**Who it is for**
Municipal drainage departments and survey contractors need a sewer inspection crawler for large mains: a wheeled, tethered vehicle with a lifting arm and a camera head that pans and rotates. Crews work from a van with hand tools.

**Volume and cost**
- 40 a year.
- Works cost up to €15,000.

**Access and size**
- Round mains from DN 500 to DN 1200.
- Passes a 600 mm manhole; at most 950 mm long with the arm down, to be set level in a 1 m chamber.
- At most 40 kg; lowered on a rope.
- Ground clearance at least 50 mm.

**Camera**
- On the pipe's axis from DN 500 to DN 1000; within 100 mm of it in DN 1200.
- View stays level while the arm moves; full lift within 20 s.
- Rotates without end; looks at least 120° to each side; both at 25°/s or more.
- Lights a DN 1200 main by itself, and shows a scale in forward views.

**Driving**
- At least 0.2 m/s.
- Pulls at least 150 N on wet concrete.

**Loads**
- A stuck crawler is hauled out by its tether with 4.4 kN.
- People lean on the folded arm with 300 N, and knock the head as hard.

**Must fit**
- Existing tether: 300 m, two 1.5 mm² supply cores, a control pair and a video pair, with a keyed six-pin plug of shell size 20.
- 120 V DC supply; 300 W usable on board.
- 512 Hz locators used at the surface.

**Environment and safety**
- IP68, working under 3 m of dirty water.
- The surface stop button cuts all power; arm and camera then stay where they are.
- Tyres and lamps are changed on site.

# The design

**What the pipe and the tether demand**

1. **Load cases.** I carry 30 kg as the design mass; a tally by assemblies comes nearer 34 kg. The drive is sized at the 40 kg limit. With friction of 0.6, the tyres slip at 0.6 × 40 × 9.81 × 0.112 / 2 = 13.2 N m a side. The other cases are 4.4 kN at the tether socket, and 300 N on the folded arm or on the head's nose.

2. **Wheels.** Four trade tyres, 224 mm across and 372 mm over their outsides, put the axles at 112 mm. The locating sonde under the keel then clears the ground by 56 mm. With 200 mm wheels it would clear 44 mm and fail. In DN 500 the tyres' shoulders lift the crawler by 250 − √(250² − 176²) − 5 = 67 mm, which brings the folded camera, 184 mm above the tyres' base, to the axis.

**Getting torque to four wheels in a narrow hull**

3. **One motor a side.** Four motors would need four controllers and four bevel pairs. A motor is 131 mm long, so it cannot lie across the 94 mm bay either. I lay one 60 W gearmotor a side lengthwise. A 2:1 bevel pair drives the rear axle, and three idlers carry the drive forward. If one wheel lifts, the other gets all the torque. A chain would need a tensioner inside the sealed hull.

4. **Gear sizes.** Module 2 gears of 24 and 39 teeth span the 280 mm wheelbase with the idlers 11.2 mm above the axles. The 82 mm idlers clear the trough floor by 1.2 mm and the lid's spigot by 1.8 mm. The gearhead's 7.5 N m × 2, less losses, gives 14 N m a side. At 21 rpm the crawler runs at 0.25 m/s.

5. **Axles.** Each stub axle runs in two 6004 bearings, 19.5 mm apart. The wheel stands 80 mm outside the outer one, so 98 N on a wheel, a quarter of 40 kg, puts 98 × 99.5 / 19.5 = 500 N on it. Two back-to-back lip seals keep gas in and water out.

**Raising the camera and keeping it level**

6. **Parallelogram arm.** A single arm would pitch the head by 50° and need a powered levelling axis. A mast with 307 mm of travel needs several stages to fold within 270 mm, with sliding seals in grit. A parallelogram of 420 by 54 mm levels the head without a motor. From 5° to 55° it carries the camera from 184 to 491 mm. A 526 mm arm would centre it in DN 1200, but adds 106 mm to the folded length and a quarter to the head's lifting moment. The brief allows an offset there.

7. **Screw actuator.** Tip, head and camera (6.2 kg) and the arm (3.1 kg) ask about 6.2 × 9.81 × 0.42 + 3.1 × 9.81 × 0.21 = 32 N m. A gearmotor at the hinge would also need a brake. A Tr12 × 3 screw gives 1.05 kN × 44 mm = 46 N m at its shortest lever. Its 5.2° lead angle holds the arm if friction stays above about 0.09.

8. **Leaning on the arm.** The lower link is a channel of 4 mm stainless sheet. Folded, it stands on two polyamide buffers, so a lean does not load the screw. I estimate 135 MPa at the notch behind a pivot ear, still to be tested.

**Turning a wet camera without end**

9. **Rotation.** A slip ring in a fixed hollow shaft carries power, bus and video. The head turns on two angular-contact bearings whose load lines stand 29.5 mm apart. 300 N on the nose gives 300 × 217 / 29.5 = 2.2 kN; with the head's weight it is 2.4 kN, of 3.75 kN static.

10. **One drive design for both axes.** Rotation and pan each have a 4 W motor, worm, 44-tooth wheel and friction clutch, built from the same parts. 8 mN m × 23 × 44 × 0.36 = 2.9 N m; I rate rotation at 2.5. With its centre of mass 50 mm off the axis, the 4.9 kg head would ask 2.4 N m before the seals' drag, so its true offset must be worked out before release. The worm's 4° lead angle should hold the view. Pan turns only ±135°, so its wires simply twist.

**Water, tether and supply**

11. **Housings.** Hull and head hold 0.5 bar of nitrogen, more than the 0.3 bar of 3 m of water. Castings need patterns, and their sealing faces and bores would still be milled. At 40 a year and this cost I mill the housings from 6061-T6 and hard-anodise them.

12. **Tether anchor.** The socket swings ±40° on a hollow stainless pin. Levering about the rear block's lower edge, a straight pull of 4.4 kN puts 4400 × 51 × 38 / (2 × (16² + 38²)) = 2.5 kN on each upper M6 screw.

13. **Power.** The tether's cores have 7 ohm. At 3.5 A they leave 96 V for a converter that accepts 66 V. Its 12.5 A at 24 V cover two drives at 4 A and 4 A for the rest.

**How the pieces are made**
- Hull, lid, deck, brackets, carrier, camera and lamp housings: milled 6061-T6, with corner radii for ordinary cutters.
- Axles, head shaft, pan trunnion: turned 316, with ground, hard-chromed seal lands.
- Drive gears: turned and hobbed 42CrMo4. Worm wheels and push rod: phosphor bronze.
- Hubs, rims, lamp cups and bezels: turned 6061-T6.
- Arm channel, lug, link, guards: laser-cut 304; channel and guards are bent, and the channel's lug and rest posts are TIG-welded before the pivots are reamed.
- Electronics tray: laser-cut 5052-H32 with two bends.
- Bought: tyres, motors, bevel gears, lead screw, bearings, seals, slip ring, zoom camera, lamps, lasers, converter, controllers, connectors and sonde.

**Leads**
- Two coiled leads run from the deck to the arm's tip; a clip inside the channel holds them.
- Lid and deck leads have service loops, so they are plugged in with the lid held 120 mm above the hull.

**Order of assembly**
1. Idlers and pins; axle units through the hull's sides; sonde.
2. Bulkhead with pinions and motors, on dowels.
3. Converter, tray, board, controllers, valves, rear block.
4. Lid with deck; side blocks; actuator; link, tip bracket and channel.
5. Camera into the head; bridge and light; rear plate with the rotation drive last.
6. Head on to the arm; leads; wheels. Fill, leak-test and try every axis.

**Check against the brief**
- DN 500 to 1000 on the axis: met, within about 1 mm at DN 500. DN 1200: met, 87 mm low.
- Manhole: met if lowered end-on; 372 × 270 mm folded has a 460 mm diagonal. Length: met, 820 mm at the worst pan and swivel angles.
- Mass: met by estimate, 30 to 34 kg; to be weighed.
- Rope lowering: open. The side blocks take a bail, which is still to be designed and must let the crawler pass the manhole end-on; their bare pins are no lifting points.
- Clearance 56 mm, speed 0.25 m/s: met.
- Pull: 0.6 × 30 × 9.81 = 177 N; the friction is to be tested. Below 0.51 the side blocks need ballast plates.
- Level view: met. Lift: 50 / 3.3 = 15 s at a steady rate, but the screw's lever grows from 44 to 125 mm. The rod's 88 mm in 20 s ask 88 rpm of the screw; the motor's loaded speed is still to be checked against that.
- Endless rotation, ±135° pan: met. 30°/s: met for pan; for rotation it waits on the head's offset.
- Lighting from four 10 W lamps: to be tested. Scale: met, by two laser dots 74 mm apart.
- 4.4 kN and 300 N: to be tested.
- Tether, 120 V, 300 W: met. 512 Hz: a sonde is fitted; its range past the hull and through the ground is to be tested.
- IP68 at 3 m: to be tested. The actuator is sealed separately and has no gas filling.
- Stop and hold: the supply is cut; holding is to be tested with greased screw and worms. An axis that creeps needs a brake on its motor.
- Site repairs: met. One screw frees a wheel, and lamp rings unscrew. A lamp change lets out the head's nitrogen, which must then be filled again, so the van needs a nitrogen bottle with a regulator.
- Cost: not costed; to be priced against €15,000 before release. Milling without tooling, two drive motors, like drives for both head axes and trade tyres serve it.
- Tight spots: at peak torque the nearer pinion bearing carries an estimated 2.05 kN of 2.25 static. That is too close for an estimate: the controllers' peak of 22 N m a side must come down, as the tyres slip at 13.2. After a clutch slip the head's angle comes from a tilt sensor, and the pan must be zeroed on its stop.

design.py (build123d, millimetres) builds the pieces and their assembly, and ends with product, the parts list, where each made piece names the folder of its shop programs. Its other words: bodies: what moves as one, the first standing still; joins: how the copies of a body hold; joints: a tree, each at 0 in the pose drawn; stops: copies that meet at the end of a range; loops: pins that close a linkage; couples: gears, screws, belts and cables; rolls: how it runs on the floor; cables: drawn only; order: each copy with the way it comes from, and how far; show: about six seconds of the product at work; along: threaded on before the wire is fixed; yearly: how many are made in a year; spec: the ratings, loads, sizes and flows of such a product; drives: what moves each axis; tools: tool points with their payload. Part 1 of 5:

FILE: design.py
"""Four-wheel sewer inspection crawler with a parallelogram lift and a pan-and-rotate camera head."""
import math

from build123d import *


TYRE_R, WHEELBASE = 112, 280
ROOT_X, ROOT_Z, ARM_L, LINK_RISE = -198, 44, 420, 54  # the lift's hinge from the middle of the axles; the sides of the parallelogram
LIFT, LIFT_LOW, LIFT_HIGH = 43, 5, 55
HEAD_X, HEAD_Z, HEAD_TURN = 82, -9, -9  # the carrier's rear face from the tip pivot
PAN_X, PAN, PAN_RANGE = 143, -112, 135
SWIVEL_X, SWIVEL, SWIVEL_RANGE = -243, -35, 40
TRUNNION_X, TRUNNION_Z, ROD_PIN = 66, 76, (122, 28)  # the actuator's two ends: on the deck, and on the arm

# ---- Standard sizes
PITCH = {2: 0.4, 2.5: 0.45, 3: 0.5, 4: 0.7, 5: 0.8, 6: 1, 8: 1.25}
CLEAR = {2.5: 2.9, 3: 3.4, 4: 4.5, 5: 5.5, 6: 6.6, 8: 8.5}
HEAD_D, HEAD_SEAT = {3: 5.5, 4: 7, 5: 8.5, 6: 10, 8: 13}, {3: 6.5, 4: 8, 5: 10, 6: 11}
LEAD_IN, DRILL_POINT, SINK = 0.5, 140, 2.24
PRESS, BEARING_PRESS, GLUE_GAP, BEARING_SLIP = 0.02, 0.01, 0.04, 0.02  # on the diameter: how tight a dowel and a bearing sit, and how loose a bonded seat and a bonded outer ring are
EDGE_BREAK = 0.4  # on edges that a hand meets, where the piece is too long to tumble
SLOT_PLAY, SLOT_TRAVEL = 0.03, 1  # a slot for the second of two dowels is so much wider than the dowel, and so much longer than wide
CORD, CORD_DEEP, CORD_WIDE = 2, 1.55, 2.6  # static seals: 2 mm cord squeezed by 22%
THIN_CORD, THIN_DEEP, THIN_WIDE = 1.5, 1.15, 2
LIP_LEAD, LIP_CONE = 2.5, 2.2  # ISO 6194-1: a lip seal's land begins so much smaller in diameter, with a cone of this length
CHROME = 0.05  # a land is drawn as it is ground; so much hard chrome brings it to size
SUNK_HEAD = {2.5: 4.7, 3: 5.5, 4: 8.4}  # ISO 7046


def both(spots):
    """Each spot, and its mirror image in the second coordinate."""
    return [(u, s * v) for u, v in spots for s in (-1, 1)]


def across(spots):
    """Each spot, and its mirror image in the first coordinate."""
    return [(s * u, v) for u, v in spots for s in (-1, 1)]


def circle(r, count, start=0):
    return [(r * math.cos(a := math.radians(start + 360 * k / count)), r * math.sin(a)) for k in range(count)]


def box(u0, u1, v0, v1, r=0):
    return [(u0, v0, r), (u1, v0, r), (u1, v1, r), (u0, v1, r)]


def whole(half):
    """A symmetric outline from its half on the plus side of the second coordinate."""
    return [*half, *[(p[0], -p[1], *p[2:]) for p in reversed(half)]]


def upright(half):
    """A symmetric outline from its half on the plus side of the first coordinate."""
    return [*half, *[(-p[0], *p[1:]) for p in reversed(half)]]


# ---- Hull, lid and deck, from the middle of the axles
HULL_X, HULL_Y, HULL_BOTTOM, HULL_TOP, HULL_NOSE_R, BILGE = 183, 57.5, -36, 57, 8, 4
BAY_X, BAY_Y, BAY_R, BAY_FLOOR, KEEL_Y, KEEL_TOP = 173, 47, 11, -31, 24, -24
HULL_PLAN = whole([(-HULL_X, HULL_Y), (HULL_X, HULL_Y, HULL_NOSE_R)])
BAY = box(-BAY_X, BAY_X, -BAY_Y, BAY_Y, BAY_R)
LID_TOP, SPIGOT, SPIGOT_PLAY, WELL_FLOOR = 63, 3, 0.15, 57
LID_SCREWS, DECK_SCREWS, DECK_SEAT = both([(174, 50)]), both([(-174, 52.5), (-96, 52.5), (-6, 52.5), (84, 52.5)]), 68
DECK_FRONT, DECK_TOP, DECK_SLOPE, DECK_FLOOR = 120, 90, 19.5, 69
TROUGH_X, TROUGH_Y, TROUGH_R = (-84, 77), 35, 5.5
TROUGH = box(*TROUGH_X, -TROUGH_Y, TROUGH_Y, TROUGH_R)
DRAINS, DRAIN_FLOOR = [box(x - 6, x + 6, TROUGH_Y - 1, HULL_Y + 1) for x in (-72, 60)], 59  # from both ends of the well out to the left, under the deck
DECK_DOWELS, DOWEL_D, DOWEL_L, DOWEL_DEEP, DOWEL_LEAD = [(-130, 42), (10, -42)], 4, 10, 6, 0.3
LID_SOCKETS, SOCKET_WINDOW = both([(-158, 15)]), box(-172, -144, -28, 28, TROUGH_R)
PLUG_ROOM, PLUG_ROOM_TOP, LID_WINDOW = box(86, 108, -40, 40, TROUGH_R), 84.5, box(86, 108, -22, 22, TROUGH_R)
SOCKETS, SOCKET_FACE, ELBOW, ELBOW_TAIL = [(y, 76.5) for y in (-30, 0, 30)], 3.5, 18.5, 24
FLUTE_X, FLUTE_R, FLUTE_DEEP = 126, 10, 1.5
SCALLOP, SCALLOP_FLOOR, TRUNNION_SEAT = box(23, 49, 64.5, 76.5, 5.9), 47, 46
HULL_VALVES = across([(30, -16)])  # relief and fill
SONDE_PORT, SONDE_PORT_D, SONDE_SEAL, SONDE_FOOT, SONDE_SCREWS = (50, 0), 10, -31, -39, [(-33, 0), (63, 0)]
SIDE_X, SIDE_Y, SIDE_Z = (-82, 82), 89.5, (-10, 54)
SIDE_PLAN = [(SIDE_X[0], -HULL_Y), (SIDE_X[0] + 12, -SIDE_Y), (SIDE_X[1] - 10, -SIDE_Y), (SIDE_X[1], -SIDE_Y + 12), (SIDE_X[1], -HULL_Y)]
SIDE_SCREWS, SIDE_SEAT, SIDE_HOLES = [(12.5, 45), (12.5, 3)], 81.5, [(x, z) for x in (-47, -1) for z in (26, 42)]
HOOK_POCKET, HOOK_FLOOR, HOOK_PIN, HOOK_HOLES = box(29, 100, 30, 70, 8), 68, (60, 47), [(47, 47), (73, 47)]

# ---- Rear block and tether swivel
REAR_X, REAR_BOTTOM, PIVOT_Y, TONGUE_TOP, TONGUE_R, TAIL_BOLT = -213, -6, 57.3, 23, 20, (-195, 1)
REAR_SCREWS, REAR_SEAT, TETHER_Z = across([(50, 10), (50, 32)]), -203, 4
POST_X, POST_Y, LINK_T, LINK_SLOT, LINK_R, LINK_PIN = 7, 9, 5, 5.4, 7, 6
SWIVEL_BACK, SWIVEL_Y, SWIVEL_Z, SWIVEL_HEAD, SWIVEL_PIN, SOCKET_Z = 23, 24, (1.1, 43), 44.1, 22, 22
SWIVEL_FRONT = (REAR_X - SWIVEL_X - SWIVEL_Y * math.sin(math.radians(SWIVEL_RANGE))) / math.cos(math.radians(SWIVEL_RANGE))  # its corners are the stops
SWIVEL_SEALS, FOOT_SEAL, SWIVEL_STEP, SWIVEL_FOOT, SWIVEL_LOCK, SWIVEL_DIMPLE = (6, 38), -11, -8.5, -26.5, -5, 1.25  # along the pin, from the top of the tongue
SWIVEL_FOOT_D, SWIVEL_BUSH, SWIVEL_BUSH_L = 21, 25, 10
LEAD_WAY, SWIVEL_SLOT, SWIVEL_FAN = 11, box(-5, 5, SOCKET_Z - 6, SOCKET_Z + 6, 3.2), (-28, 0, 28)  # the slot is cut at each of these angles, and so opens 55 degrees each way

# ---- Wheel drive; z of the round pieces runs outward from the crawler's middle plane
MODULE, AXLE_TEETH, IDLER_TEETH, BACKLASH, GEAR_Z = 2, 24, 39, 0.2, (35.5, 45.5)
IDLER_X = MODULE * IDLER_TEETH
IDLER_Z = math.sqrt((MODULE * (AXLE_TEETH + IDLER_TEETH) / 2) ** 2 - (WHEELBASE / 2 - IDLER_X) ** 2)
IDLERS, AXLES = [(k * IDLER_X, IDLER_Z) for k in (-1, 0, 1)], [(k * WHEELBASE / 2, 0) for k in (-1, 1)]
IDLER_PIN, IDLER_THREAD, IDLER_HEAD, IDLER_SEAT, IDLER_RELIEF, IDLER_CLIP, IDLER_SOCKET, IDLER_HOLES = 12, 14, 21, 54.5, (51.9, 53.4), 34.2, (8, 5), circle(21.5, 6)
BEVEL_MODULE, BEVEL_TEETH, PINION_TEETH, BEVEL_FACE, BEVEL_DISH, BEVEL_FRONT = 1.5, 36, 18, 9, 27.5, 21
BEVEL_BOSS_D, BEVEL_BOSS = 40, 1  # the bevel gear bears on the axle gear with this boss alone, so the idler's teeth pass clear of its back
MOTOR_Y, MOTOR_D, MOTOR_L, MOTOR_SHAFT, MOTOR_PILOT, MOTOR_SCREWS = 16.5, 32, 131, 10, 20, circle(13, 4, 45)
PINION_ENDS, PINION_SCREW, PINION_KEYS, PINION_KEY, PINION_KEY_L, PINION_BORE_END, PINION_RUN_OUT = (18.5, 63.7), 33, (28, 55), 3, 16, 45.3, 47.5  # along its shaft, from the apex of the cones
PINION_BEARING, COUPLING_BEARING, PINION_BEARINGS = (15, 28, 7), (17, 26, 5), (37, 57.5)  # 6902 and 6803
BULKHEAD_X, BULKHEAD_Y, BULKHEAD_TOP, FOOT_TOP, FOOT_SEAT = (-103, -76), 32.5, 21, -16, -18
FOOT_SCREWS, FOOT_DOWELS, FOOT_DOWEL_D = both([(-136, 9)]), [(-146, 0), (-126, 0)], 6
MOTOR_X, MOTOR_SEAT, MOTOR_PLATE_SCREWS, MOTOR_PLATE_DOWELS = -69, -72.7, both([(0, 15)]), across([(27, -18)])
AXLE_D, AXLE_END, AXLE_COLLAR, COLLAR_D, AXLE_TIP, KEY = 20, 17.5, (79, 94.5), 28, 116, 6
GEAR_KEY, WHEEL_KEY = (25, 34.5), (18, 105)  # length, and middle
KEYWAY_TO, CIRCLIP_Z = 12.8, BEVEL_FRONT - 1.3  # DIN 6885 on 20, and a clip to DIN 6799
BEARING_D, BEARING_W, AXLE_BEARINGS, AXLE_SEALS, AXLE_SEAL_W = 42, 12, (47.5, 67), (81.5, 87.5), 6  # 6004
CARRIER_SPIGOT, CARRIER_R, CARRIER_NOSE, CARRIER_END, CARRIER_SEAT, CARRIER_SEAL = 50, 45, 25, 93.5, 63, 52
CARRIER_SCREWS = circle(33, 6)
WHEEL_MID, BEAD, SEAT_R, FLANGE_R, FLANGE_T = 153, 27, 50.8, 61, 4.5  # 4 inch tyre seat
HUB_WEB, HUB_NOSE, NOSE_R, BARREL_R, SKIRT_END, RIM_FLOOR, DISH_R = 102, 116.5, 16, 42, 138, 108, 35
RIM_SCREWS, VALVE_Z, RIM_HOLES = circle(26, 4, 22.5), 156, [(0, 156, 16), (33, 119, 20), (-80, 130, 8)]  # radial holes: angle, z, diameter
DISH_STEP, DISH_STEP_Z = 0.5, 147
TREAD_BLOCKS, TYRE_SEAM, WHEEL_TURN = 40, 0.3, (350, 237)

# ---- Electrics in the hull
TRAY_X, TRAY_Y, TRAY_TOP, TRAY_T, TRAY_NOTCH = (-170, 172), 23, 51.5, 1.5, (-132, 8)
TRAY_WINDOWS = [box(73, 93, -16, 16, 4), box(154, 164, -17, 17, 3)]  # the motors' leads come up through the first, and the converter's through the second
TRAY_SCREWS, MAIN_POSTS, MAIN_POST_L = both([(-97, 6)]), both([(169, 15)]), BULKHEAD_TOP - KEEL_TOP
MAIN_BOARD_X, MAIN_BOARD, BOARD_T, BOARD_SCREWS = -80, box(-50, 150, -20, 20, 3), 1.6, both([(x, 14.5) for x in (-46, 45, 146)])
MAIN_PLUGS = {"supply": (126, 8), "tether": (-46, 0), "bus": (127, -3), "lift": (-30, -16), "limits": (-35, 16), "sonde": (125, -11), "head power": (97, 0), "head data": (97, -13), "spare": (97, 13), "brake": (143, 0)}
STANDOFFS, CLINCH_D, STANDOFF_L = [(MAIN_BOARD_X + u, v) for u, v in BOARD_SCREWS], 4.2, 6
CONVERTER_X, CONVERTER_SIZE, CONVERTER_SCREWS, CONVERTER_EAR = 133, (58, 37, 14), across([(33, 0)]), 2  # a quarter brick
RESISTOR_AT, RESISTOR_PLAN, RESISTOR_T = (75, 0), box(-5, 16, -8, 8, 1), 5  # TO-247, from its screw
CONTROLLERS, CONTROLLER_SIZE, CONTROLLER_SCREWS = both([(130, 10)]), (44, 19, 15), [(-12, 0), (18, 0)]
MOTOR_SOCKET, MOTOR_SOCKET_Z, MOTOR_SOCKET_DEEP, MOTOR_PLUG_L = upright([(8, -3.2), (8, 2.2), (7, 3.2)]), 9, 6, 8  # in the controller's rear end; its cut corners are the key
CONTROLLER_NUTS = [(x + u, y + v) for x, y in CONTROLLERS for u, v in CONTROLLER_SCREWS]
KEEL_SCREWS = [*MAIN_POSTS, *[(CONVERTER_X + u, v) for u, v in CONVERTER_SCREWS], RESISTOR_AT]
LANE_Y, LANE_Z, RISER_X = 19.3, 49.5, 158.5  # the converter's leads rise here, and the two long ones run along the tray's walls

# ---- Arm, from its hinge: x along it, z square to it
SHEET, BEND_R, ARM_Y, ARM_TOP, ARM_FLAT, ARM_ENDS, ARM_EDGE = 4, 4, 62.7, 66, 25, (-8, 434), 8  # a lean of 300 N on the folded arm puts about 135 MPa on the notch behind the ear
ARM_KNEE = ARM_TOP - (ARM_Y - ARM_FLAT)
ROOT_EAR, TIP_EAR, PIVOT_D, PIVOT_BUSH, PIVOT_PILOT, PIVOT_PLAY = 12, 13, 10, 12, 6, 0.4
ARM_SIDE = [(ARM_ENDS[0], 24), (-ROOT_EAR, 14, 10), (-ROOT_EAR, -ROOT_EAR * math.tan(math.radians(60)), ROOT_EAR), (48, 12, 30), (66, 12, 40), (95, ARM_EDGE, 60), (290, ARM_EDGE, 80),
            (332, 16, 40), (ARM_L + TIP_EAR, -TIP_EAR * math.tan(math.radians(55)), TIP_EAR), (ARM_L + TIP_EAR, 8, 8), (429, 17, 4), (ARM_ENDS[1], 24)]
ARM_WINDOWS, ARM_HOLES = [(12, 19, 8, 14), (50, 20, 13, 16)], [(203, 19), (362, 35), (380, 19)]  # on the slopes: along, up from the knee, (length, height); the windows stand 2 further from the bend
CLIP_HOLE, CLIP_LOOP, CLIP_BORE, CLIP_T = ARM_HOLES[1], 10.5, 9.4, 0.8  # the clip of the head's leads, inside the left slope: its screw, and how far down the slope its loop lies
LUG_Y, LUG_R, LUG_FOOT, ROD_PIN_D, FORK_HALF, ROD_CLIP = (12, 20), 8, (45, 175), 8, 4.8, -0.95
RESTS, REST_D, REST_L, BUFFER_L = both([(300, 14)]), 12, 34, 8  # folded, the arm stands on the deck's front block on these

# ---- Lift actuator, from its trunnions: z toward the rod, x up
CASE_X, CASE_Y, CASE_FACE, COVER_FACE, SHAFT_Y = 17, 33, 27, 36, 16
CASE_SIDE = upright([(CASE_X, CASE_FACE), (CASE_X, 8, 10), (6, -8, 8)])  # its heel is rounded, to swing clear of the trough's corners
CASE_SCREWS, CAN_SCREWS = across([(14, -30), (14, 1), (14, 30)]), across([(11, -SHAFT_Y)])
LIFT_MODULE, LIFT_TEETH, LIFT_GEAR_Z, GEAR_ROOM_R, GEAR_ROOM_FLOOR, THRUST_Z = 0.8, 20, (13, 22), 10, 12.5, 2
SCREW_NUT_Z, SCREW_JOURNAL, SCREW_BUSH_Z, TRUNNION_D, TRUNNION_END = THRUST_Z + 7, 10, LIFT_GEAR_Z[1] + 1.2, 8, CASE_Y + 1.15 - TRUNNION_SEAT
LIFT_FACES, LIFT_BACKLASH = (LIFT_GEAR_Z[0] + 0.5, LIFT_GEAR_Z[1] - 0.5), 0.08
CAN_D, CAN_BORE, CAN_FLOOR, CAN_END, CAP_END, TIE_Z, LIFT_MOTOR_L = 32, 29, 39, 119, 123, (66, 133.5), 70
TUBE_D, TUBE_START, TUBE_END, TUBE_HOLE, ROD_D = 24, 29, 134, 42, 18
TUBE_BORE, TUBE_STOP, ROD_SEAL_Z, WIPER_D, WIPER_Z = 19.6, 124.7, 127.7, 22, 131  # the nut's head meets the bore's end at 55.5 degrees of lift
CAN_SPIGOT, CAN_SEAT, CAN_SEAL_Z, CAN_SCREW_SEAT = 30, 32, 33.9, 30.2
TUBE_VENT, VENT_D = (8, 0), 2  # the gas way from the tube to the gear room, from the tube's axis
SCREW_D, SCREW_LEAD, SCREW_END, ROD_L, NUT_HEAD, NUT_HEAD_D, NUT_D, NUT_L, FORK = 12, 3, 131, 115, 6, 19.5, 15, 20, 10  # Tr12 x 3

# ---- Tip bracket and coupling block, from the tip pivot
BRACKET_X, LUG_HALF, LUG_TOP, SLOT_FLOOR, EAR_Z, CHEEK_X, CHEEK_Y, CHEEK_Z, CLAMP_BOLT = (-7, 9), 17, 61, 26, 9, 30, 33, (-32, 27), (19, 15)
GABLE_Y, GABLE_Z, GABLE_BEVEL, PIN_FACE = 50, 26, 2.5, 19  # the plate widens from the lug to here
BLOCK_FRONT, BLOCK_Y, BLOCK_Z, BLOCK_TAIL, BLOCK_WINDOW, BLOCK_HOLES = 61, 25, (-46, 28), -8, (30, 49, -30, 10), both([(54, 19)])
RING_HOLES, STEM_D, STEM_L, STEM_BORE, STEM_GROOVE, HEAD_SOCKET_L = circle(13.3, 8), 17, 34, 9, 4, 10
STEM_LOCK, STEM_STEP, STEM_SEAL, STEM_END, STEM_WAY, STEM_DIMPLE = 15, 18.5, 23, 25.5, 6, 0.8  # its spigot, from the shaft's rear end inward
TAIL_TURN = -15  # the head plug's tail points to the left and this much upward, into the channel

# ---- Head, from the middle of the carrier's rear face
HEAD_Y, HEAD_TOP, HEAD_BOTTOM, TOWER_X, SHELF_Z, NOSE_X, NOSE_CUT, HEAD_BEVEL, HEAD_CORNER = 47, 42, -70, 57, -35, 203, 17, 7, 8
HEAD_SECTION = upright([(HEAD_Y - 2, HEAD_BOTTOM), (HEAD_Y, HEAD_BOTTOM + 2), (HEAD_Y, HEAD_TOP - HEAD_CORNER), (HEAD_Y - HEAD_CORNER, HEAD_TOP)])
CAVITY, CAVITY_DEEP = [(39, 24.5, 8), (-39, 24.5, 8), (-39, -10, 8), (-31, -18, 8), (-31, -65, 8), (39, -65, 8)], 52
PLATE_T, PLATE_SPIGOT, BOSS_D, BOSS_END, PLATE_SCREWS, PLATE_SEAT = 15, 9, 72, -19.5, across([(31, 33), (42.5, -65)]), -9
PAN_ROOM, COVER_PLAN, COVER_T, COVER_SCREWS = box(76, 174, -38.5, 38.5, 6.5), box(61, 186, -44.5, 44.5, 6.5), 4, both([(66.5, 36), (181, 36)])
COVER_RIB, COVER_RIB_TOP = (76.3, 173.7, 24, 38.2), -62.7
TUNNEL_Z, HEAD_VALVE, VALVE_FLOOR, GREASE_PORT = -52, (32, -31), 39, (95, -53)
LASERS, LASER_PORTS, BEVEL_END = across([(37, 35.5)]), both([(40, 35.5)]), 24
GUARD_T, GUARD_L, GUARD_FOOT, GUARD_EDGE, GUARD_SCREWS, GUARD_TOP_SCREWS = 2, 56, 22.5, 29, [(6, 27.5), (43, 27.5)], both([(5, 33.5), (20, 33.5)])
GUARD_HEM = [(0, GUARD_FOOT + 2), (2, GUARD_FOOT), (47.5, GUARD_FOOT), (49, GUARD_FOOT + 1.5), (49, 29.5, 5), (GUARD_L, 29.5)]
BRIDGE_X, BRIDGE_Y, BRIDGE_Z, LIGHT_PORT, LIGHT_PORT_D = 16, 22, 34, (38, 0), 9
BRIDGE_TOP, BRIDGE_DOWELS = HEAD_TOP + 0.5, [(22, -15), (51, 15)]  # it stands proud of the carrier, so that the light's four screws clamp it alone
STOP_RIB, STOP_RIB_Z = box(PAN_X - 46, PAN_X - 36, -BRIDGE_Y, BRIDGE_Y), 32.5
HEAD_BOARD, HEAD_OPENING, HEAD_POSTS, HEAD_POST_L = box(-29.5, 29.5, -61, 21, 3), 8, [(-25, 16.5), (-24, -56), (12, -56)], 25
HEAD_SHAFT, SEAL_LAND, HEAD_SEAL_D, HEAD_SEAL_W, HEAD_SEAL_X, SHAFT_ENDS, SHAFT_BORE = 20, 25, 37, 5, -18.5, (-45, 29), 13
# Back to back, the lines of the head bearings' load meet the shaft 29.5 apart: 300 N on the nose and the head's weight put 2.4 kN on one, of 3.75 static.
HEAD_BEARING_D, HEAD_BEARING_W, HEAD_BEARINGS, PAN_BEARING_D, PAN_BEARING_W = 37, 9, (-11.5, 4.8), 32, 7  # 71904 AC, and 6804
SNAP_X, SNAP_GROOVE, SNAP_D, SNAP_T = HEAD_BEARINGS[1] + HEAD_BEARING_W, 19.2, 22.7, 1.2  # snap ring SW 20
SLIP_NUT_D, SLIP_NUT_L, SLIP_NUT_BORE, SLIP_NUT_SLOT, SLIP_THREAD, SLIP_RING_L = 14, 4, 7, (2, 1.2), 5.5, 20
SLIP_FACE = SHAFT_ENDS[1] - SLIP_NUT_L
HEAD_PLUGS = {"slip ring": (0, -13), "turn": (21, -28), "pan": (21, -47), "camera": (-5, -52), "lamps": (-21, -42), "light": (0, 15), "lasers": (-13, 15)}
SHAFT_KEY_X = -26.5

# ---- Worm drive of both head axes, from the middle of the wheel: z along its shaft, x toward the motor
WORM_MODULE, WORM_WHEEL_TEETH, WORM_D, WORM_HALF, WORM_HUB, WHEEL_HALF, WHEEL_BOSS, WORM_SCREW = 1, 44, 14, 7, 12.5, 3, 5, 9.8
WORM_Y, WORM_LEAD, WORM_BACKLASH = (WORM_MODULE * WORM_WHEEL_TEETH + WORM_D) / 2, math.pi * WORM_MODULE, 0.06
WORM_HELIX = math.degrees(math.atan(WORM_MODULE / WORM_D))
MOUNT_Z, MOUNT_TOP, MOUNT_WALLS, MOUNT_SCREWS, WORM_BOSS_D = -11, -8.2, ((-11, -8), (13.7, 17.7)), [(-15.5, WORM_Y), (23.5, 14.5)], 41
MOUNT_DOWELS, MOUNT_DOWEL_D = [(-3, WORM_Y), (23.5, WORM_Y)], 3
TURN_GEAR_X, PAN_GEAR_Z, CLUTCH_SPRING, CLUTCH_NUT, CLUTCH_HOLES = PLATE_SPIGOT - MOUNT_Z, -54, 1.35, 4, circle(12.8, 2)

# ---- Camera, from the pan axis: x along its view
CAMERA_FRONT, CAMERA_Y, CAMERA_Z, CAMERA_LID_TOP, CAMERA_FLOOR = 55, 36, (-33, 28), 32, -23
CAMERA_PLAN = whole([(CAMERA_FRONT, 24.5), (36, CAMERA_Y), (-56, CAMERA_Y), (-62, 26)])
CAMERA_ROOM, CAMERA_SCREWS, STOP_PIN, STOP_TOP = box(-52, 42, -25, 25, 6.5), both([(49.5, 19), (30, 31), (-48, 31)]), 48, 34.3
WINDOW_D, WINDOW_SEAT, WINDOW_FLOOR, WINDOW_T, WINDOW_GROOVE, APERTURE = 44, 44.2, 45, 3, 37, 34
WINDOW_THREAD, WINDOW_PITCH, WINDOW_THREAD_L, WINDOW_RING_L, WINDOW_RELIEF = 45, 0.75, 5.4, 4.2, 1.2
WINDOW_NOTCH, WINDOW_NOTCH_FLOOR = box(-25, 25, -1, 1), 0.3
TRUNNION_FLANGE, TRUNNION_TOP, TRUNNION_SCREWS = 42, -30.5, circle(17, 3)
ZOOM_BACK, ZOOM_SCREWS, CRADLE_T, CRADLE_SCREWS = -26, across([(12, 8)]), 1.5, both([(-37, 10)])
CRADLE_Y, CRADLE_TOE, CRADLE_TOP = 17, -43, 16
HOLDER_FRONT, HOLDER_Y, HOLDER_Z, LAMP_AT, HOLDER_PLUG = 3, 69, 28, (57.5, -9), (50, 19)
HOLDER_PLAN = [(HOLDER_FRONT, CAMERA_Y), (HOLDER_FRONT, HOLDER_Y), (-44, HOLDER_Y), (-56, 57), (-56, CAMERA_Y)]
HOLDER_SCREWS, HOLDER_SEAT, LAMP_PORT, HOLDER_FINS = [(-25, LAMP_AT[1]), (-38, LAMP_AT[1])], 46, (-16, LAMP_AT[1]), (-23, 5, 11, 17, 23)
LAMP_THREAD, LAMP_NOSE, CUP_END, CUP_THREAD, CONE_END, LAMP_RING, GLASS_T = 39, 8, 23, 20, 58, 1.7, 3
LAMP_L, LAMP_BOWL, LAMP_NECK, LAMP_ROOM = 40, 20, (15, 31), (12, 44)  # an MR11 lamp, 35 across and 38 over its pins, in its GU4 holder; the bores for its neck and for the holder, and their depths

# ---- Auxiliary light, in the head's frame
LIGHT_X, LIGHT_Y, LIGHT_TOP, PRONG_X, PRONG_Y, FORK_X, FORK_Y = (16, 125), 28.5, 67, 67, 33, 52, 13
LIGHT_SCREWS, LIGHT_SEAT, LIGHT_PLUGS, LIGHT_CROSS = both([(28, 8.5), (47, 7.5)]), 59, both([(45, 20.5)]), (LIGHT_PORT[0], 56)
CONES, LIGHT_FINS, FIN_SLOT, FIN_ROOT = across([(23.5, 58)]), [47.5 + 5.1 * k for k in range(4)], 3.2, 30
CONE_SCREWS = [(119.5, y) for y, _ in CONES]


# ---- Sketches and features
def outline(corners, grow=0):
    """A closed sketch through corners (u, v) or (u, v, radius), grown or shrunk all round."""
    with BuildSketch() as sketch:
        area = sum(a[0] * b[1] - a[1] * b[0] for a, b in zip(corners, [*corners[1:], corners[0]]))
        Polygon(*[c[:2] for c in (corners if area > 0 else corners[::-1])], align=None)
        for u, v, r in (c for c in corners if len(c) > 2 and c[2]):
            fillet(sketch.vertices().sort_by_distance((u, v, 0))[0], r)
        if grow:
            offset(amount=grow)
    return sketch.sketch


def disc(d, at=(0, 0)):
    with BuildSketch() as sketch, Locations(at):
        Circle(d / 2)
    return sketch.sketch


def hexagon(flats):
    return outline(circle(flats / math.sqrt(3), 6))


def pad(axis, sketch, start, end, mode=Mode.ADD):
    """Extrudes a sketch along an axis; it is drawn in the other two, in the order x, y, z."""
    plane = {"X": Plane.YZ.offset(min(start, end)), "Y": Plane.XZ.offset(-max(start, end)), "Z": Plane.XY.offset(min(start, end))}[axis]
    return extrude((outline(sketch) if isinstance(sketch, list) else sketch).moved(plane.location), abs(end - start), dir=plane.z_dir, mode=mode)


def pocket(axis, sketch, start, end):
    pad(axis, sketch, start, end, Mode.SUBTRACT)


def turned(profile, mode=Mode.ADD):
    """Revolves a profile (r, z) about z."""
    revolve((outline(profile) if isinstance(profile, list) else profile).moved(Plane.XZ.location), Axis.Z, mode=mode)


def sleeve(bore, d, z0, z1, edge=0.0):
    """The profile of a ring or pin, with its outer edges broken."""
    rim = [(d / 2 - edge, z0), (d / 2, z0 + edge), (d / 2, z1 - edge), (d / 2 - edge, z1)] if edge else [(d / 2, z0), (d / 2, z1)]
    return [(bore / 2, z0), *rim, (bore / 2, z1)]


def on(face, level, spots):
    """Places on the face that looks toward "+X", "-Y" and so on, with z pointing out of it."""
    k, sign = "XYZ".index(face[1]), int(face[0] + "1")
    return [Plane((*s[:k], level, *s[k:]), x_dir=(k > 0, k == 0, 0), z_dir=[sign * (i == k) for i in range(3)]).location for s in spots]


def sides(level, spots):
    return on("-Y", -level, spots) + on("+Y", level, spots)


def hole(places, wall):
    """Cuts a round hole at each place; its wall is a row of (diameter, depth)."""
    points = [(0, 0, -wall[0][1]), *[(d / 2, 0, -z) for d, z in wall if d], (0, 0, -wall[-1][1])]
    cutter = Solid.revolve(Face(Wire.make_polygon(points)), 360, Axis.Z)
    add([cutter.moved(p) for p in places], mode=Mode.SUBTRACT)


def point(d, depth, angle=DRILL_POINT):
    return [(d, depth), (0, depth + d / 2 / math.tan(math.radians(angle / 2)))]


def drilled(places, d, depth, blind=False):
    hole(places, [(d, 0), *(point(d, depth) if blind else [(d, depth)])])


def seat(places, d, depth, lead=LEAD_IN):
    """A bored or reamed seat with its lead-in."""
    hole(places, [(d + 2 * lead, 0), (d, lead), (d, depth)])


def dowel_slot(dowels, d=DOWEL_D):
    """The sketch of the slot for the second of two dowels. It points at the first, so it clocks the piece whatever their distance."""
    (u0, v0), (u1, v1) = dowels
    with BuildSketch() as sketch, Locations((u1, v1)):
        SlotCenterToCenter(SLOT_TRAVEL, d + SLOT_PLAY, rotation=math.degrees(math.atan2(v1 - v0, u1 - u0)))
    return sketch.sketch


def slot_seat(axis, dowels, mouth, floor):
    """Cuts that slot, with a lead-in round its mouth."""
    slot = pad(axis, dowel_slot(dowels), mouth, floor, Mode.SUBTRACT)
    rim = slot.edges().filter_by_position(getattr(Axis, axis), mouth - 0.01, mouth + 0.01)
    chamfer([edges().sort_by_distance(edge @ 0.5)[0] for edge in rim], DOWEL_LEAD)


def tapped(places, size, depth, pitch=None):
    """A blind thread, drilled 1.6 pitches deeper than it is tapped."""
    pitch = pitch or PITCH[size]
    hole(places, [(size, 0), (size, depth), (size - pitch, depth), *point(size - pitch, depth + 1.6 * pitch)])


def pivot_holes(places):
    """For a pivot bolt: its shoulder stands in a bored seat, so that its thread is not bent."""
    seat(places, PIVOT_D, PIVOT_PILOT, 0.3)
    tapped([p * Pos(0, 0, -PIVOT_PILOT) for p in places], 8, 15.5)


def counterbored(places, size, depth, above):
    """For a socket screw whose head bears at each place."""
    hole(places, [(HEAD_SEAT[size], -above), (HEAD_SEAT[size], 0), (CLEAR[size], 0), (CLEAR[size], depth)])


def countersunk(places, size, depth):
    hole(places, [(SINK * size, 0), (CLEAR[size], (SINK * size - CLEAR[size]) / 2), (CLEAR[size], depth)])


def keyway(width, to, start, end):
    pocket("Z", box(0, to, -width / 2, width / 2), start, end)


def key_seat(width, length, floor, z):
    pocket("X", outline(box(-width / 2, width / 2, z - length / 2, z + length / 2, width / 2 - 0.001)), floor, floor + width)


def flank(module, teeth, backlash, r):
    """Half the angle of an involute tooth of 20 degrees at the radius r."""
    involute, base = (lambda a: math.tan(a) - a), module * teeth / 2 * math.cos(math.radians(20))
    return (math.pi / 2 - backlash / module) / teeth + involute(math.radians(20)) - involute(math.acos(min(base / r, 1)))


def gear(module, teeth, backlash):
    """The sketch of a gear with a tooth on +x."""
    pitch = module * teeth / 2
    root, tip = pitch - 1.25 * module, pitch + module
    foot = max(root, pitch * math.cos(math.radians(20)))
    edges = []
    for k in range(teeth):
        at = lambda r, side, k=k: Vector(r, 0).rotate(Axis.Z, 360 * k / teeth + side * math.degrees(flank(module, teeth, backlash, r)))
        for side in (-1, 1):
            edges.append(Edge.make_three_point_arc(at(foot, side), at(0.6 * foot + 0.4 * tip, side), at(tip, side)))
            edges += [Edge.make_line(at(root, side), at(foot, side))] if foot > root else []
        edges += [Edge.make_three_point_arc(at(tip, -1), at(tip, 0), at(tip, 1)), Edge.make_line(at(root, 1), at(root, -1, k + 1))]
    return Face(Wire(edges))


def meshing(turn, teeth, at, other_teeth, other_at):
    """The turn at which a second gear meshes with the first."""
    toward = math.degrees(math.atan2(other_at[1] - at[1], other_at[0] - at[0]))
    return toward + 180 + ((toward - turn) * teeth + 180) / other_teeth


# ---- Chassis
def make_hull():
    with BuildPart() as hull:
        pad("Z", HULL_PLAN, HULL_BOTTOM, HULL_TOP)
        chamfer(hull.edges().group_by(Axis.Z)[0], BILGE)
        pocket("Z", BAY, KEEL_TOP, HULL_TOP)
        for s in (-1, 1):  # the gear trains run in grease, in a trough each
            pocket("Z", box(-BAY_X, BAY_X, s * KEEL_Y, s * BAY_Y, BAY_R), BAY_FLOOR, KEEL_TOP)
        pocket("Z", outline(BAY, CORD_WIDE - SPIGOT_PLAY), HULL_TOP - CORD_DEEP, HULL_TOP)
        tapped(on("+Z", HULL_TOP, LID_SCREWS + DECK_SCREWS), 4, 11.5)
        seat(sides(HULL_Y, AXLES), CARRIER_SPIGOT, HULL_Y - BAY_Y + 8)
        tapped(sides(HULL_Y, [(x + u, v) for x, _ in AXLES for u, v in CARRIER_SCREWS]), 4, 7.7)
        drilled(sides(HULL_Y, IDLERS), IDLER_HEAD + 1, HULL_Y - IDLER_SEAT)
        drilled(sides(IDLER_SEAT, IDLERS), IDLER_THREAD + 2 * THIN_WIDE, THIN_DEEP)
        drilled(sides(IDLER_SEAT, IDLERS), IDLER_THREAD, IDLER_SEAT - BAY_Y)  # M14 x 1
        tapped(sides(HULL_Y, SIDE_SCREWS), 5, 7.4)
        tapped(on("-X", -HULL_X, REAR_SCREWS), 6, 11.6)
        drilled(on("-X", -HULL_X, [(0, TETHER_Z)]), LEAD_WAY, HULL_X - BAY_X)
        drilled(on("-X", -HULL_X, HULL_VALVES), 8, HULL_X - BAY_X)  # M8 x 1
        tapped(on("+Z", KEEL_TOP, FOOT_SCREWS), 5, 7.4)
        drilled(on("+Z", KEEL_TOP, FOOT_DOWELS), FOOT_DOWEL_D - PRESS, 7, blind=True)
        tapped(on("+Z", KEEL_TOP, KEEL_SCREWS), 3, 7)
        seat(on("-Z", HULL_BOTTOM, [SONDE_PORT]), SONDE_PORT_D, KEEL_TOP - HULL_BOTTOM)
        tapped(on("-Z", HULL_BOTTOM, SONDE_SCREWS), 4, 8.1)
    return hull.part


def make_lid():
    with BuildPart() as lid:
        pad("Z", HULL_PLAN, HULL_TOP, LID_TOP)
        chamfer(lid.edges().group_by(Axis.Z)[-1], 1)
        pad("Z", outline(BAY, -SPIGOT_PLAY), HULL_TOP - SPIGOT, HULL_TOP)
        chamfer(lid.edges().group_by(Axis.Z)[0], LEAD_IN)
        pocket("Z", TROUGH, WELL_FLOOR, LID_TOP)  # room for the actuator when the arm is down
        for drain in DRAINS:
            pocket("Z", drain, DRAIN_FLOOR, LID_TOP)
        drilled(on("+Z", LID_TOP, DECK_DOWELS), DOWEL_D - PRESS, DOWEL_DEEP, blind=True)
        countersunk(on("+Z", LID_TOP, LID_SCREWS), 4, LID_TOP - HULL_TOP)
        drilled(on("+Z", LID_TOP, DECK_SCREWS), CLEAR[4], LID_TOP - HULL_TOP)
        drilled(on("+Z", LID_TOP, LID_SOCKETS), 14, LID_TOP - HULL_TOP + SPIGOT)  # M14 x 1
        pocket("Z", LID_WINDOW, HULL_TOP - SPIGOT, LID_TOP)  # passes the deck's leads with their plugs
        for y, _ in SOCKETS:  # a flute under each plug
            pocket("X", disc(2 * FLUTE_R, (y, LID_TOP - FLUTE_DEEP + FLUTE_R)), FLUTE_X, HULL_X)
            with Locations(Pos(FLUTE_X, y, LID_TOP - FLUTE_DEEP + FLUTE_R) * Rot(0, 90, 0) * Rot(0, 0, 180)):
                Sphere(FLUTE_R, arc_size2=0, align=None, mode=Mode.SUBTRACT)
    return lid.part


def make_deck():
    with BuildPart() as deck:
        pad("X", upright([(HULL_Y, LID_TOP), (HULL_Y, DECK_TOP - DECK_SLOPE), (HULL_Y - DECK_SLOPE, DECK_TOP)]), -HULL_X, DECK_FRONT)
        pocket("Z", box(-HULL_X - 20, TROUGH_X[1], -TROUGH_Y, TROUGH_Y, TROUGH_R), DECK_FLOOR, DECK_TOP)
        chamfer(deck.edges().group_by(Axis.Z)[-1].filter_by_position(Axis.Y, -TROUGH_Y - EDGE_BREAK, TROUGH_Y + EDGE_BREAK), EDGE_BREAK)
        pocket("Z", TROUGH, LID_TOP, DECK_FLOOR)
        pocket("Z", SOCKET_WINDOW, LID_TOP, DECK_FLOOR)
        pocket("Z", PLUG_ROOM, LID_TOP, PLUG_ROOM_TOP)
        pocket("Z", outline(PLUG_ROOM, 1.5 + CORD_WIDE) - outline(PLUG_ROOM, 1.5), LID_TOP, LID_TOP + CORD_DEEP)
        drilled(on("+X", DECK_FRONT, SOCKETS), 14, DECK_FRONT - PLUG_ROOM[1][0] + TROUGH_R)  # M14 x 1
        hole(on("-Z", LID_TOP, DECK_DOWELS[:1]), [(DOWEL_D + 2 * DOWEL_LEAD, 0), (DOWEL_D, DOWEL_LEAD), *point(DOWEL_D, DOWEL_DEEP)])
        slot_seat("Z", DECK_DOWELS, LID_TOP, LID_TOP + DOWEL_DEEP)
        counterbored(on("+Z", DECK_SEAT, DECK_SCREWS), 4, DECK_SEAT - LID_TOP, DECK_TOP - DECK_SEAT)
        hole(sides(TRUNNION_SEAT, [(TRUNNION_X, TRUNNION_Z)]), [(12, -15), (12, 0), (10, 0), (10, TRUNNION_SEAT - TROUGH_Y)])  # M10 x 1
        for s in (-1, 1):
            pocket("Y", SCALLOP, s * SCALLOP_FLOOR, s * HULL_Y)
    return deck.part


def make_right_side_block():
    with BuildPart() as block:
        pad("Z", SIDE_PLAN, *SIDE_Z)
        for z, s, size in ((SIDE_Z[1], -1, 4), (SIDE_Z[0], 1, 6)):
            pocket("X", [(-SIDE_Y, z), (size - SIDE_Y, z), (-SIDE_Y, z + s * size)], *SIDE_X)
        pocket("Y", HOOK_POCKET, -SIDE_Y, -HOOK_FLOOR)
        drilled(on("-Y", -HOOK_FLOOR, [HOOK_PIN]), 8 - PRESS, HOOK_FLOOR - HULL_Y)
        seat(on("-Y", -HOOK_FLOOR, HOOK_HOLES), 6, HOOK_FLOOR - HULL_Y)  # M6
        counterbored(on("-Y", -SIDE_SEAT, SIDE_SCREWS), 5, SIDE_SEAT - HULL_Y, SIDE_Y - SIDE_SEAT)
        tapped(on("-Y", -SIDE_Y, SIDE_HOLES), 8, 14)  # for ballast plates
        for spots, d in ((SIDE_HOLES, 8), (SIDE_SCREWS, HEAD_SEAT[5])):
            seat(on("-Y", -SIDE_Y, spots), d, 1)
    return block.part


def make_left_side_block():
    with BuildPart() as block:
        add(make_right_side_block())
        mirror(about=Plane.XZ, mode=Mode.REPLACE)
    return block.part


def make_rear_block():
    top = ROOT_Z + LINK_RISE + LINK_R
    with BuildPart() as block:
        pad("Z", box(REAR_X, -HULL_X, -PIVOT_Y, PIVOT_Y), REAR_BOTTOM, LID_TOP)
        pad("Z", whole([(-HULL_X, TONGUE_R + 12), (REAR_X, TONGUE_R + 12), (REAR_X, TONGUE_R, 11), (SWIVEL_X - TONGUE_R, TONGUE_R, TONGUE_R - 1)]), REAR_BOTTOM, TONGUE_TOP)
        pad("Y", [(ROOT_X + u, v) for u, v in upright([(POST_X, LID_TOP), (POST_X, top - 3), (POST_X - 3, top)])], -POST_Y, POST_Y)  # the link's post
        pocket("X", box(-LINK_SLOT / 2, LINK_SLOT / 2, top - 19, top + 5, LINK_SLOT / 2 - 0.1), REAR_X, -HULL_X)
        drilled(on("-Y", -POST_Y, [(ROOT_X, ROOT_Z + LINK_RISE)]), LINK_PIN - PRESS, 2 * POST_Y)
        pivot_holes(sides(PIVOT_Y, [(ROOT_X, ROOT_Z)]))
        counterbored(on("-X", REAR_SEAT, REAR_SCREWS), 6, -HULL_X - REAR_SEAT, REAR_SEAT - REAR_X)
        tapped(sides(PIVOT_Y, [TAIL_BOLT]), 6, 9.5)
        seat(on("+Z", TONGUE_TOP, [(SWIVEL_X, 0)]), SWIVEL_PIN, -SWIVEL_STEP)
        seat(on("+Z", TONGUE_TOP + SWIVEL_STEP, [(SWIVEL_X, 0)]), SWIVEL_FOOT_D, SWIVEL_STEP - SWIVEL_FOOT)
        drilled(sides(TONGUE_R, [(SWIVEL_X, TONGUE_TOP + SWIVEL_LOCK)]), 5, TONGUE_R - SWIVEL_PIN / 2 + 1)  # M5
        drilled(on("+X", -HULL_X, [(0, TETHER_Z)]), LEAD_WAY, -HULL_X - SWIVEL_X - 8)
        drilled(on("+X", -HULL_X, [(0, TETHER_Z)]), 16, THIN_DEEP)
    return block.part


def make_swivel():
    bottom, top = SWIVEL_Z
    with BuildPart() as swivel:
        pad("X", upright([(SWIVEL_Y, bottom), (SWIVEL_Y, top - 3), (SWIVEL_Y - 3, top)]), -SWIVEL_BACK, SWIVEL_FRONT)
        seat(on("+Z", top, [(0, 0)]), SWIVEL_BUSH, top - bottom)  # between the bushes the pin's rings pass the cross hole untouched
        hole(on("-X", -SWIVEL_BACK, [(0, SOCKET_Z)]), [(24, 0), (24, 8), (23, 8), (23, 9.6)])  # M24 x 1, for the tether socket
        drilled(on("-X", -SWIVEL_BACK, [(0, SOCKET_Z)]), 18, SWIVEL_BACK)
    return swivel.part


def make_swivel_bush():
    r, out, end = SWIVEL_PIN / 2, (SWIVEL_BUSH - GLUE_GAP) / 2, -SWIVEL_BUSH_L
    with BuildPart() as bush:  # bearing, thrust washer and seal face; both ends lead the rings in at 20 degrees
        turned([(r + 0.5, end), (out - 0.3, end), (out, end + 0.3), (out, 0), (15.5, 0), (15.5, 1), (r + 0.5, 1), (r, -0.4), (r, end + 1.4)])
    return bush.part


def seal_groove(r, z, deep=THIN_DEEP, wide=THIN_WIDE):
    return [(r, z - wide / 2), (r - deep, z - wide / 2), (r - deep, z + wide / 2), (r, z + wide / 2)]


def make_swivel_pin():
    r, foot, head = SWIVEL_PIN / 2 - 0.03, SWIVEL_FOOT_D / 2 - 0.03, SWIVEL_HEAD
    with BuildPart() as pin:  # stands deep in the tongue, and bears the tether's 4.4 kN with 150 MPa beside the slot; the wires run through it in braided sleeves
        turned([(0, head + 1), (10, head + 1), (11.5, head + 2.5), (15, head + 2.5), (16, head + 1.5), (16, head), (r, head),
                *[p for z in SWIVEL_SEALS for p in seal_groove(r, z)][::-1], (r, SWIVEL_STEP + LEAD_IN), (foot, SWIVEL_STEP),
                *seal_groove(foot, FOOT_SEAL)[::-1], (foot, SWIVEL_FOOT + LEAD_IN), (foot - LEAD_IN, SWIVEL_FOOT), (0, SWIVEL_FOOT)])  # the foot's ring is small enough to clear the set screws' holes
        drilled(on("-Z", SWIVEL_FOOT, [(0, 0)]), LEAD_WAY, SOCKET_Z + 7 - SWIVEL_FOOT, blind=True)
        for turn in SWIVEL_FAN:  # at its stops the socket's leads still pass 1 clear; they bend on the axis, and swing by twisting along the bore
            extrude(outline(SWIVEL_SLOT).moved(Rot(0, 0, turn) * Plane.YZ.location), -SWIVEL_PIN, mode=Mode.SUBTRACT)
        drilled(on("+X", r, [(0, TETHER_Z - TONGUE_TOP)]), LEAD_WAY, r)
        hole(sides(r, [(0, SWIVEL_LOCK)]), [(5.2, 0), *point(5.2, SWIVEL_DIMPLE, 118)])  # two set screws stand in these
        drilled(on("+Z", head + 1, both([(0, 6)])), 3, 4, blind=True)  # a pin spanner turns it into line
    return pin.part


def make_bulkhead():
    (back, front), heel, axes = BULKHEAD_X, FOOT_DOWELS[0][0] - 6, across([(MOTOR_Y, 0)])
    with BuildPart() as bulkhead:  # carries each bevel pinion in two bearings: the nearer takes 1.3 kN at the rated torque and 2.05 at the peak, of 2.25 static
        pad("Z", box(back, front, -BULKHEAD_Y, BULKHEAD_Y), KEEL_TOP, BULKHEAD_TOP)
        pad("Z", whole([(front, 24), (back, 24), (back, 16, 6.5), (heel, 16, 2)]), KEEL_TOP, FOOT_TOP)
        drilled(on("+X", front, axes), COUPLING_BEARING[1] - 2, front - back)
        seat(on("-X", back, axes), PINION_BEARING[1] + BEARING_SLIP, PINION_BEARING[2], 0.3)
        seat(on("+X", front, axes), COUPLING_BEARING[1] + BEARING_SLIP, front - AXLES[0][0] - PINION_BEARINGS[1], 0.3)
        tapped(on("+X", front, MOTOR_PLATE_SCREWS), 5, 10.5)
        drilled(on("+X", front, MOTOR_PLATE_DOWELS), 4 - PRESS, 8, blind=True)
        counterbored(on("+Z", FOOT_SEAT, FOOT_SCREWS), 5, FOOT_SEAT - KEEL_TOP, FOOT_TOP - FOOT_SEAT)
        drilled(on("+Z", FOOT_TOP, FOOT_DOWELS), FOOT_DOWEL_D, FOOT_TOP - KEEL_TOP)
        tapped(on("+Z", BULKHEAD_TOP, TRAY_SCREWS), 3, 6)
    return bulkhead.part


def make_motor_plate():
    back, axes = BULKHEAD_X[1], across([(MOTOR_Y, 0)])
    with BuildPart() as plate:
        pad("X", box(-BULKHEAD_Y, BULKHEAD_Y, KEEL_TOP + 1, BULKHEAD_TOP - LEAD_IN, 2), back, MOTOR_X)
        drilled(on("+X", MOTOR_X, axes), 14, MOTOR_X - back)
        seat(on("+X", MOTOR_X, axes), MOTOR_PILOT, 3.2, 0.3)
        counterbored(on("-X", MOTOR_SEAT, [(y + u, v) for y, _ in axes for u, v in MOTOR_SCREWS]), 3, MOTOR_X - MOTOR_SEAT, MOTOR_SEAT - back)
        drilled(on("+X", MOTOR_X, MOTOR_PLATE_SCREWS), CLEAR[5], MOTOR_X - back)
        seat(on("-X", back, MOTOR_PLATE_DOWELS[:1]), DOWEL_D, MOTOR_X - back, DOWEL_LEAD)
        slot_seat("X", MOTOR_PLATE_DOWELS, back, MOTOR_X)
    return plate.part


def tray_plan(half):
    """The tray's outline, with the notch by which the tether's leads come up."""
    x, y = TRAY_NOTCH
    return whole([(x, y, 4), (TRAY_X[0], y), (TRAY_X[0], half), (TRAY_X[1], half)])


def make_tray():
    t, floor = TRAY_T, BULKHEAD_TOP
    with BuildPart() as tray:  # holds the main board, the drive controllers and the leads with their slack, walled off from the gears and their grease
        pad("X", upright([(TRAY_Y, floor, 2 * t), (TRAY_Y, TRAY_TOP)]), *TRAY_X)
        pocket("X", upright([(TRAY_Y - t, floor + t, t), (TRAY_Y - t, TRAY_TOP)]), *TRAY_X)
        pad("Z", tray_plan(TRAY_Y), floor, TRAY_TOP, Mode.INTERSECT)
        for window in TRAY_WINDOWS:
            pocket("Z", window, floor, floor + t)
        drilled(on("+Z", floor + t, TRAY_SCREWS + MAIN_POSTS), CLEAR[3], t)
        drilled(on("+Z", floor + t, STANDOFFS + CONTROLLER_NUTS), CLINCH_D, t)
    return tray.part

def make_main_board():
    with BuildPart() as board:
        pad("Z", MAIN_BOARD, 0, BOARD_T)
        drilled(on("+Z", BOARD_T, BOARD_SCREWS), 3.2, BOARD_T)
    return board.part


# ---- Wheel drive
def make_bearing_carrier():
    r, bore, (inner, outer) = CARRIER_SPIGOT / 2 - 0.01, (BEARING_D + BEARING_SLIP) / 2, AXLE_BEARINGS
    with BuildPart() as carrier:  # bored H7: only the turning inner rings sit tight
        turned([(bore + LEAD_IN, inner), (r - 0.8, inner), (r, inner + 0.8), *seal_groove(r, CARRIER_SEAL, CORD_DEEP, CORD_WIDE), (r, HULL_Y), (CARRIER_R, HULL_Y), (CARRIER_R, 66), (CARRIER_R - 3, 69),
                (28, 72), (CARRIER_NOSE, 75), (CARRIER_NOSE, CARRIER_END - LEAD_IN), (CARRIER_NOSE - LEAD_IN, CARRIER_END), (bore + LEAD_IN, CARRIER_END), (bore, CARRIER_END - LEAD_IN),
                (bore, outer), (bore - 2.5, outer), (bore - 2.5, inner + BEARING_W), (bore, inner + BEARING_W), (bore, inner + LEAD_IN)])
        counterbored(on("+Z", CARRIER_SEAT, CARRIER_SCREWS), 4, CARRIER_SEAT - HULL_Y, 10)
    return carrier.part


def lip_land(d, start, way=1):
    """The cone that leads a lip seal on to its land, which runs that way along z."""
    return [((d - LIP_LEAD) / 2, start), (d / 2 - CHROME, start + way * LIP_CONE)]


def make_axle():
    r, collar = AXLE_D / 2, COLLAR_D / 2 - CHROME
    with BuildPart() as axle:
        turned([(0, AXLE_END), (7.5, AXLE_END), (8, AXLE_END + LEAD_IN), (8, CIRCLIP_Z), (6, CIRCLIP_Z), (6, CIRCLIP_Z + 1.35), (r - LEAD_IN, CIRCLIP_Z + 1.35), (r - 0.01, CIRCLIP_Z + 1.85),
                (r - 0.01, AXLE_BEARINGS[0] - 0.2), (r + BEARING_PRESS / 2, AXLE_BEARINGS[0]), (r + BEARING_PRESS / 2, AXLE_COLLAR[0]), *lip_land(COLLAR_D, AXLE_COLLAR[0]),
                (collar, AXLE_COLLAR[1] - LEAD_IN), (collar - LEAD_IN, AXLE_COLLAR[1]), (r - 0.01, AXLE_COLLAR[1]), (r - 0.01, AXLE_TIP - 0.8), (r - 0.8, AXLE_TIP), (0, AXLE_TIP)])
        tapped(on("+Z", AXLE_TIP, [(0, 0)]), 8, 19)
        for length, z in (GEAR_KEY, WHEEL_KEY):  # 10.5 of the gear key's flank lie in the bevel gear: 53 MPa at the rated torque, 84 at the peak
            key_seat(KEY, length, r - 3.5, z)
    return axle.part


def make_axle_sleeve():
    with BuildPart() as spacer:  # between the inner rings, matched to the carrier's shoulder
        turned(sleeve(AXLE_D + 0.1, 26, AXLE_BEARINGS[0] + BEARING_W, AXLE_BEARINGS[1], 0.2))
    return spacer.part


def make_pinion_shaft():
    (tip, end), (near, far), nose = PINION_ENDS, PINION_BEARINGS, MOTOR_SHAFT / 2 - 0.01
    first, second = [(bore + BEARING_PRESS) / 2 for bore, _, _ in (PINION_BEARING, COUPLING_BEARING)]
    shoulder, flange = near + PINION_BEARING[2], far + COUPLING_BEARING[2]
    with BuildPart() as shaft:  # the gearhead's shaft slips into its end, and gives it torque only; its nose bends with 100 MPa at the rated torque
        turned([(0, tip), (nose - LEAD_IN, tip), (nose, tip + LEAD_IN), (nose, near), (first - 0.3, near), (first, near + 0.3), (first, shoulder), (second - 0.05, shoulder),
                (second - 0.05, far - 0.3), (second, far), (second, flange), (9.5, flange), (9.5, end), (0, end)])
        hole(on("+Z", end, [(0, 0)]), [(MOTOR_SHAFT + 2 * LEAD_IN, 0), (MOTOR_SHAFT, LEAD_IN), *point(MOTOR_SHAFT, end - PINION_BORE_END)])
        drilled([radial(0, PINION_RUN_OUT, second)], 4, second - 3)  # the keyway runs out in this hole
        keyway(PINION_KEY, MOTOR_SHAFT / 2 + 1.4, PINION_RUN_OUT + 1, end)
        key_seat(PINION_KEY, PINION_KEY_L, MOTOR_SHAFT / 2 - 1.8, PINION_KEYS[0])
    return shaft.part


def bored_gear(module, teeth, backlash, faces, hub_d, ends, bore):
    """A spur gear between two faces, on a hub between two ends."""
    pad("Z", gear(module, teeth, backlash), *faces)
    pad("Z", disc(hub_d), *ends)
    hole(on("+Z", ends[1], [(0, 0)]), [(bore + 0.6, 0), (bore, 0.3), (bore, ends[1] - ends[0] - 0.3), (bore + 0.6, ends[1] - ends[0])])


def make_axle_gear():
    with BuildPart() as wheel:
        bored_gear(MODULE, AXLE_TEETH, BACKLASH, GEAR_Z, 28, (GEAR_Z[0], AXLE_BEARINGS[0]), AXLE_D + 0.02)
        keyway(KEY, KEYWAY_TO, GEAR_Z[0], AXLE_BEARINGS[0])
    return wheel.part


def make_idler():
    with BuildPart() as wheel:
        bored_gear(MODULE, IDLER_TEETH, BACKLASH, GEAR_Z, 28, GEAR_Z, IDLER_PIN + 2)
        drilled(on("+Z", GEAR_Z[1], IDLER_HOLES), 14, GEAR_Z[1] - GEAR_Z[0])
    return wheel.part


def make_idler_pin():
    r, big, head, (start, end), (flats, deep) = IDLER_PIN / 2 - 0.01, IDLER_THREAD / 2, IDLER_HEAD / 2, IDLER_RELIEF, IDLER_SOCKET
    with BuildPart() as pin:  # M14 x 1, drawn to 10 kN, so that its head stays shut on the hull's wall at the peak torque
        turned([(0, IDLER_CLIP - 1.4), (r - LEAD_IN, IDLER_CLIP - 1.4), (r, IDLER_CLIP - 0.9), *seal_groove(r, IDLER_CLIP + 0.55, r - 4.5, 1.15), (r, BAY_Y), (big - 0.6, BAY_Y), (big, BAY_Y + 0.6),
                (big, start), (big - 0.7, start), (big - 0.7, end), (big, end), (big, IDLER_SEAT), (head, IDLER_SEAT), (head, HULL_Y - 0.3), (head - 0.3, HULL_Y), (0, HULL_Y)])
        drilled(on("+Z", HULL_Y, [(0, 0)]), flats, deep + 0.5, blind=True)
        pocket("Z", hexagon(flats + 0.1), HULL_Y - deep, HULL_Y)
    return pin.part


def make_axle_spacer():
    with BuildPart() as spacer:  # takes the bevel gear's place on the front axles
        bore = AXLE_D / 2 + 0.02
        turned([(bore + 0.3, BEVEL_FRONT), *sleeve(0, 31, BEVEL_FRONT, GEAR_Z[0], 0.3)[1:-1], (bore + 0.3, GEAR_Z[0]), (bore, GEAR_Z[0] - 0.3), (bore, BEVEL_FRONT + 0.3)])
        keyway(KEY, KEYWAY_TO, BEVEL_FRONT, GEAR_Z[0])
    return spacer.part


def make_hub():
    bead, bore = WHEEL_MID - BEAD, AXLE_D / 2
    with BuildPart() as hub:  # the hub extension, with the tyre's inner flange
        turned([(bore + LEAD_IN, AXLE_COLLAR[1]), (CARRIER_NOSE + 1.5, AXLE_COLLAR[1]), (CARRIER_NOSE + 1.5, 84), (46, 84), (52, 92), (60, 92), (62, 94), *seal_groove(62, 99, 2, 3), (62, 104), (60, 106), (SEAT_R, 106),
                (SEAT_R, bead - FLANGE_T), (FLANGE_R - LEAD_IN, bead - FLANGE_T), (FLANGE_R, bead - FLANGE_T + LEAD_IN), (FLANGE_R, bead - 1), (FLANGE_R - 1, bead), (SEAT_R, bead), (SEAT_R, SKIRT_END - 1), (SEAT_R - 1, SKIRT_END),
                (BARREL_R + 1, SKIRT_END), (BARREL_R, SKIRT_END - 1), (BARREL_R, HUB_WEB), (NOSE_R, HUB_WEB), (NOSE_R, HUB_NOSE), (bore, HUB_NOSE), (bore, AXLE_COLLAR[1] + LEAD_IN)])
        keyway(KEY, KEYWAY_TO, AXLE_COLLAR[1], HUB_NOSE)
        tapped(on("+Z", HUB_WEB, RIM_SCREWS), 5, 10)
    return hub.part


def radial(angle, z, r):
    return Rot(0, 0, angle) * Pos(r, 0, z) * Rot(0, 90, 0)


def make_rim():
    bead, face, barrel = WHEEL_MID + BEAD, WHEEL_MID + BEAD + FLANGE_T, BARREL_R - 0.03
    with BuildPart() as rim:
        turned([(NOSE_R + 0.25, HUB_WEB), (barrel - 1, HUB_WEB), (barrel, HUB_WEB + 1), (barrel, SKIRT_END + 0.5), (SEAT_R - 1, SKIRT_END + 0.5), (SEAT_R, SKIRT_END + 1.5), (SEAT_R, bead), (FLANGE_R - 1, bead), (FLANGE_R, bead + 1),
                (FLANGE_R, face - 1), (FLANGE_R - 1, face), (49, face), (48.5, face - 0.5), (48.5, 175), (DISH_R, 167), (DISH_R, DISH_STEP_Z),
                (DISH_R - DISH_STEP, DISH_STEP_Z), (DISH_R - DISH_STEP, RIM_FLOOR), (NOSE_R + 0.25, RIM_FLOOR)])
        drilled(on("+Z", RIM_FLOOR, RIM_SCREWS), CLEAR[5], RIM_FLOOR - HUB_WEB)
        for angle, z, d in RIM_HOLES:
            drilled([radial(angle, z, SEAT_R)], d, SEAT_R - DISH_R + 3)
    return rim.part


# ---- Arm and lift
def slope(side):
    """A sloping face of the channel: x along the arm, y up from the knee (down, on the left), z out of the sheet."""
    return Pos(0, side * ARM_Y, ARM_KNEE) * Rot(-45 * side, 0, 0)
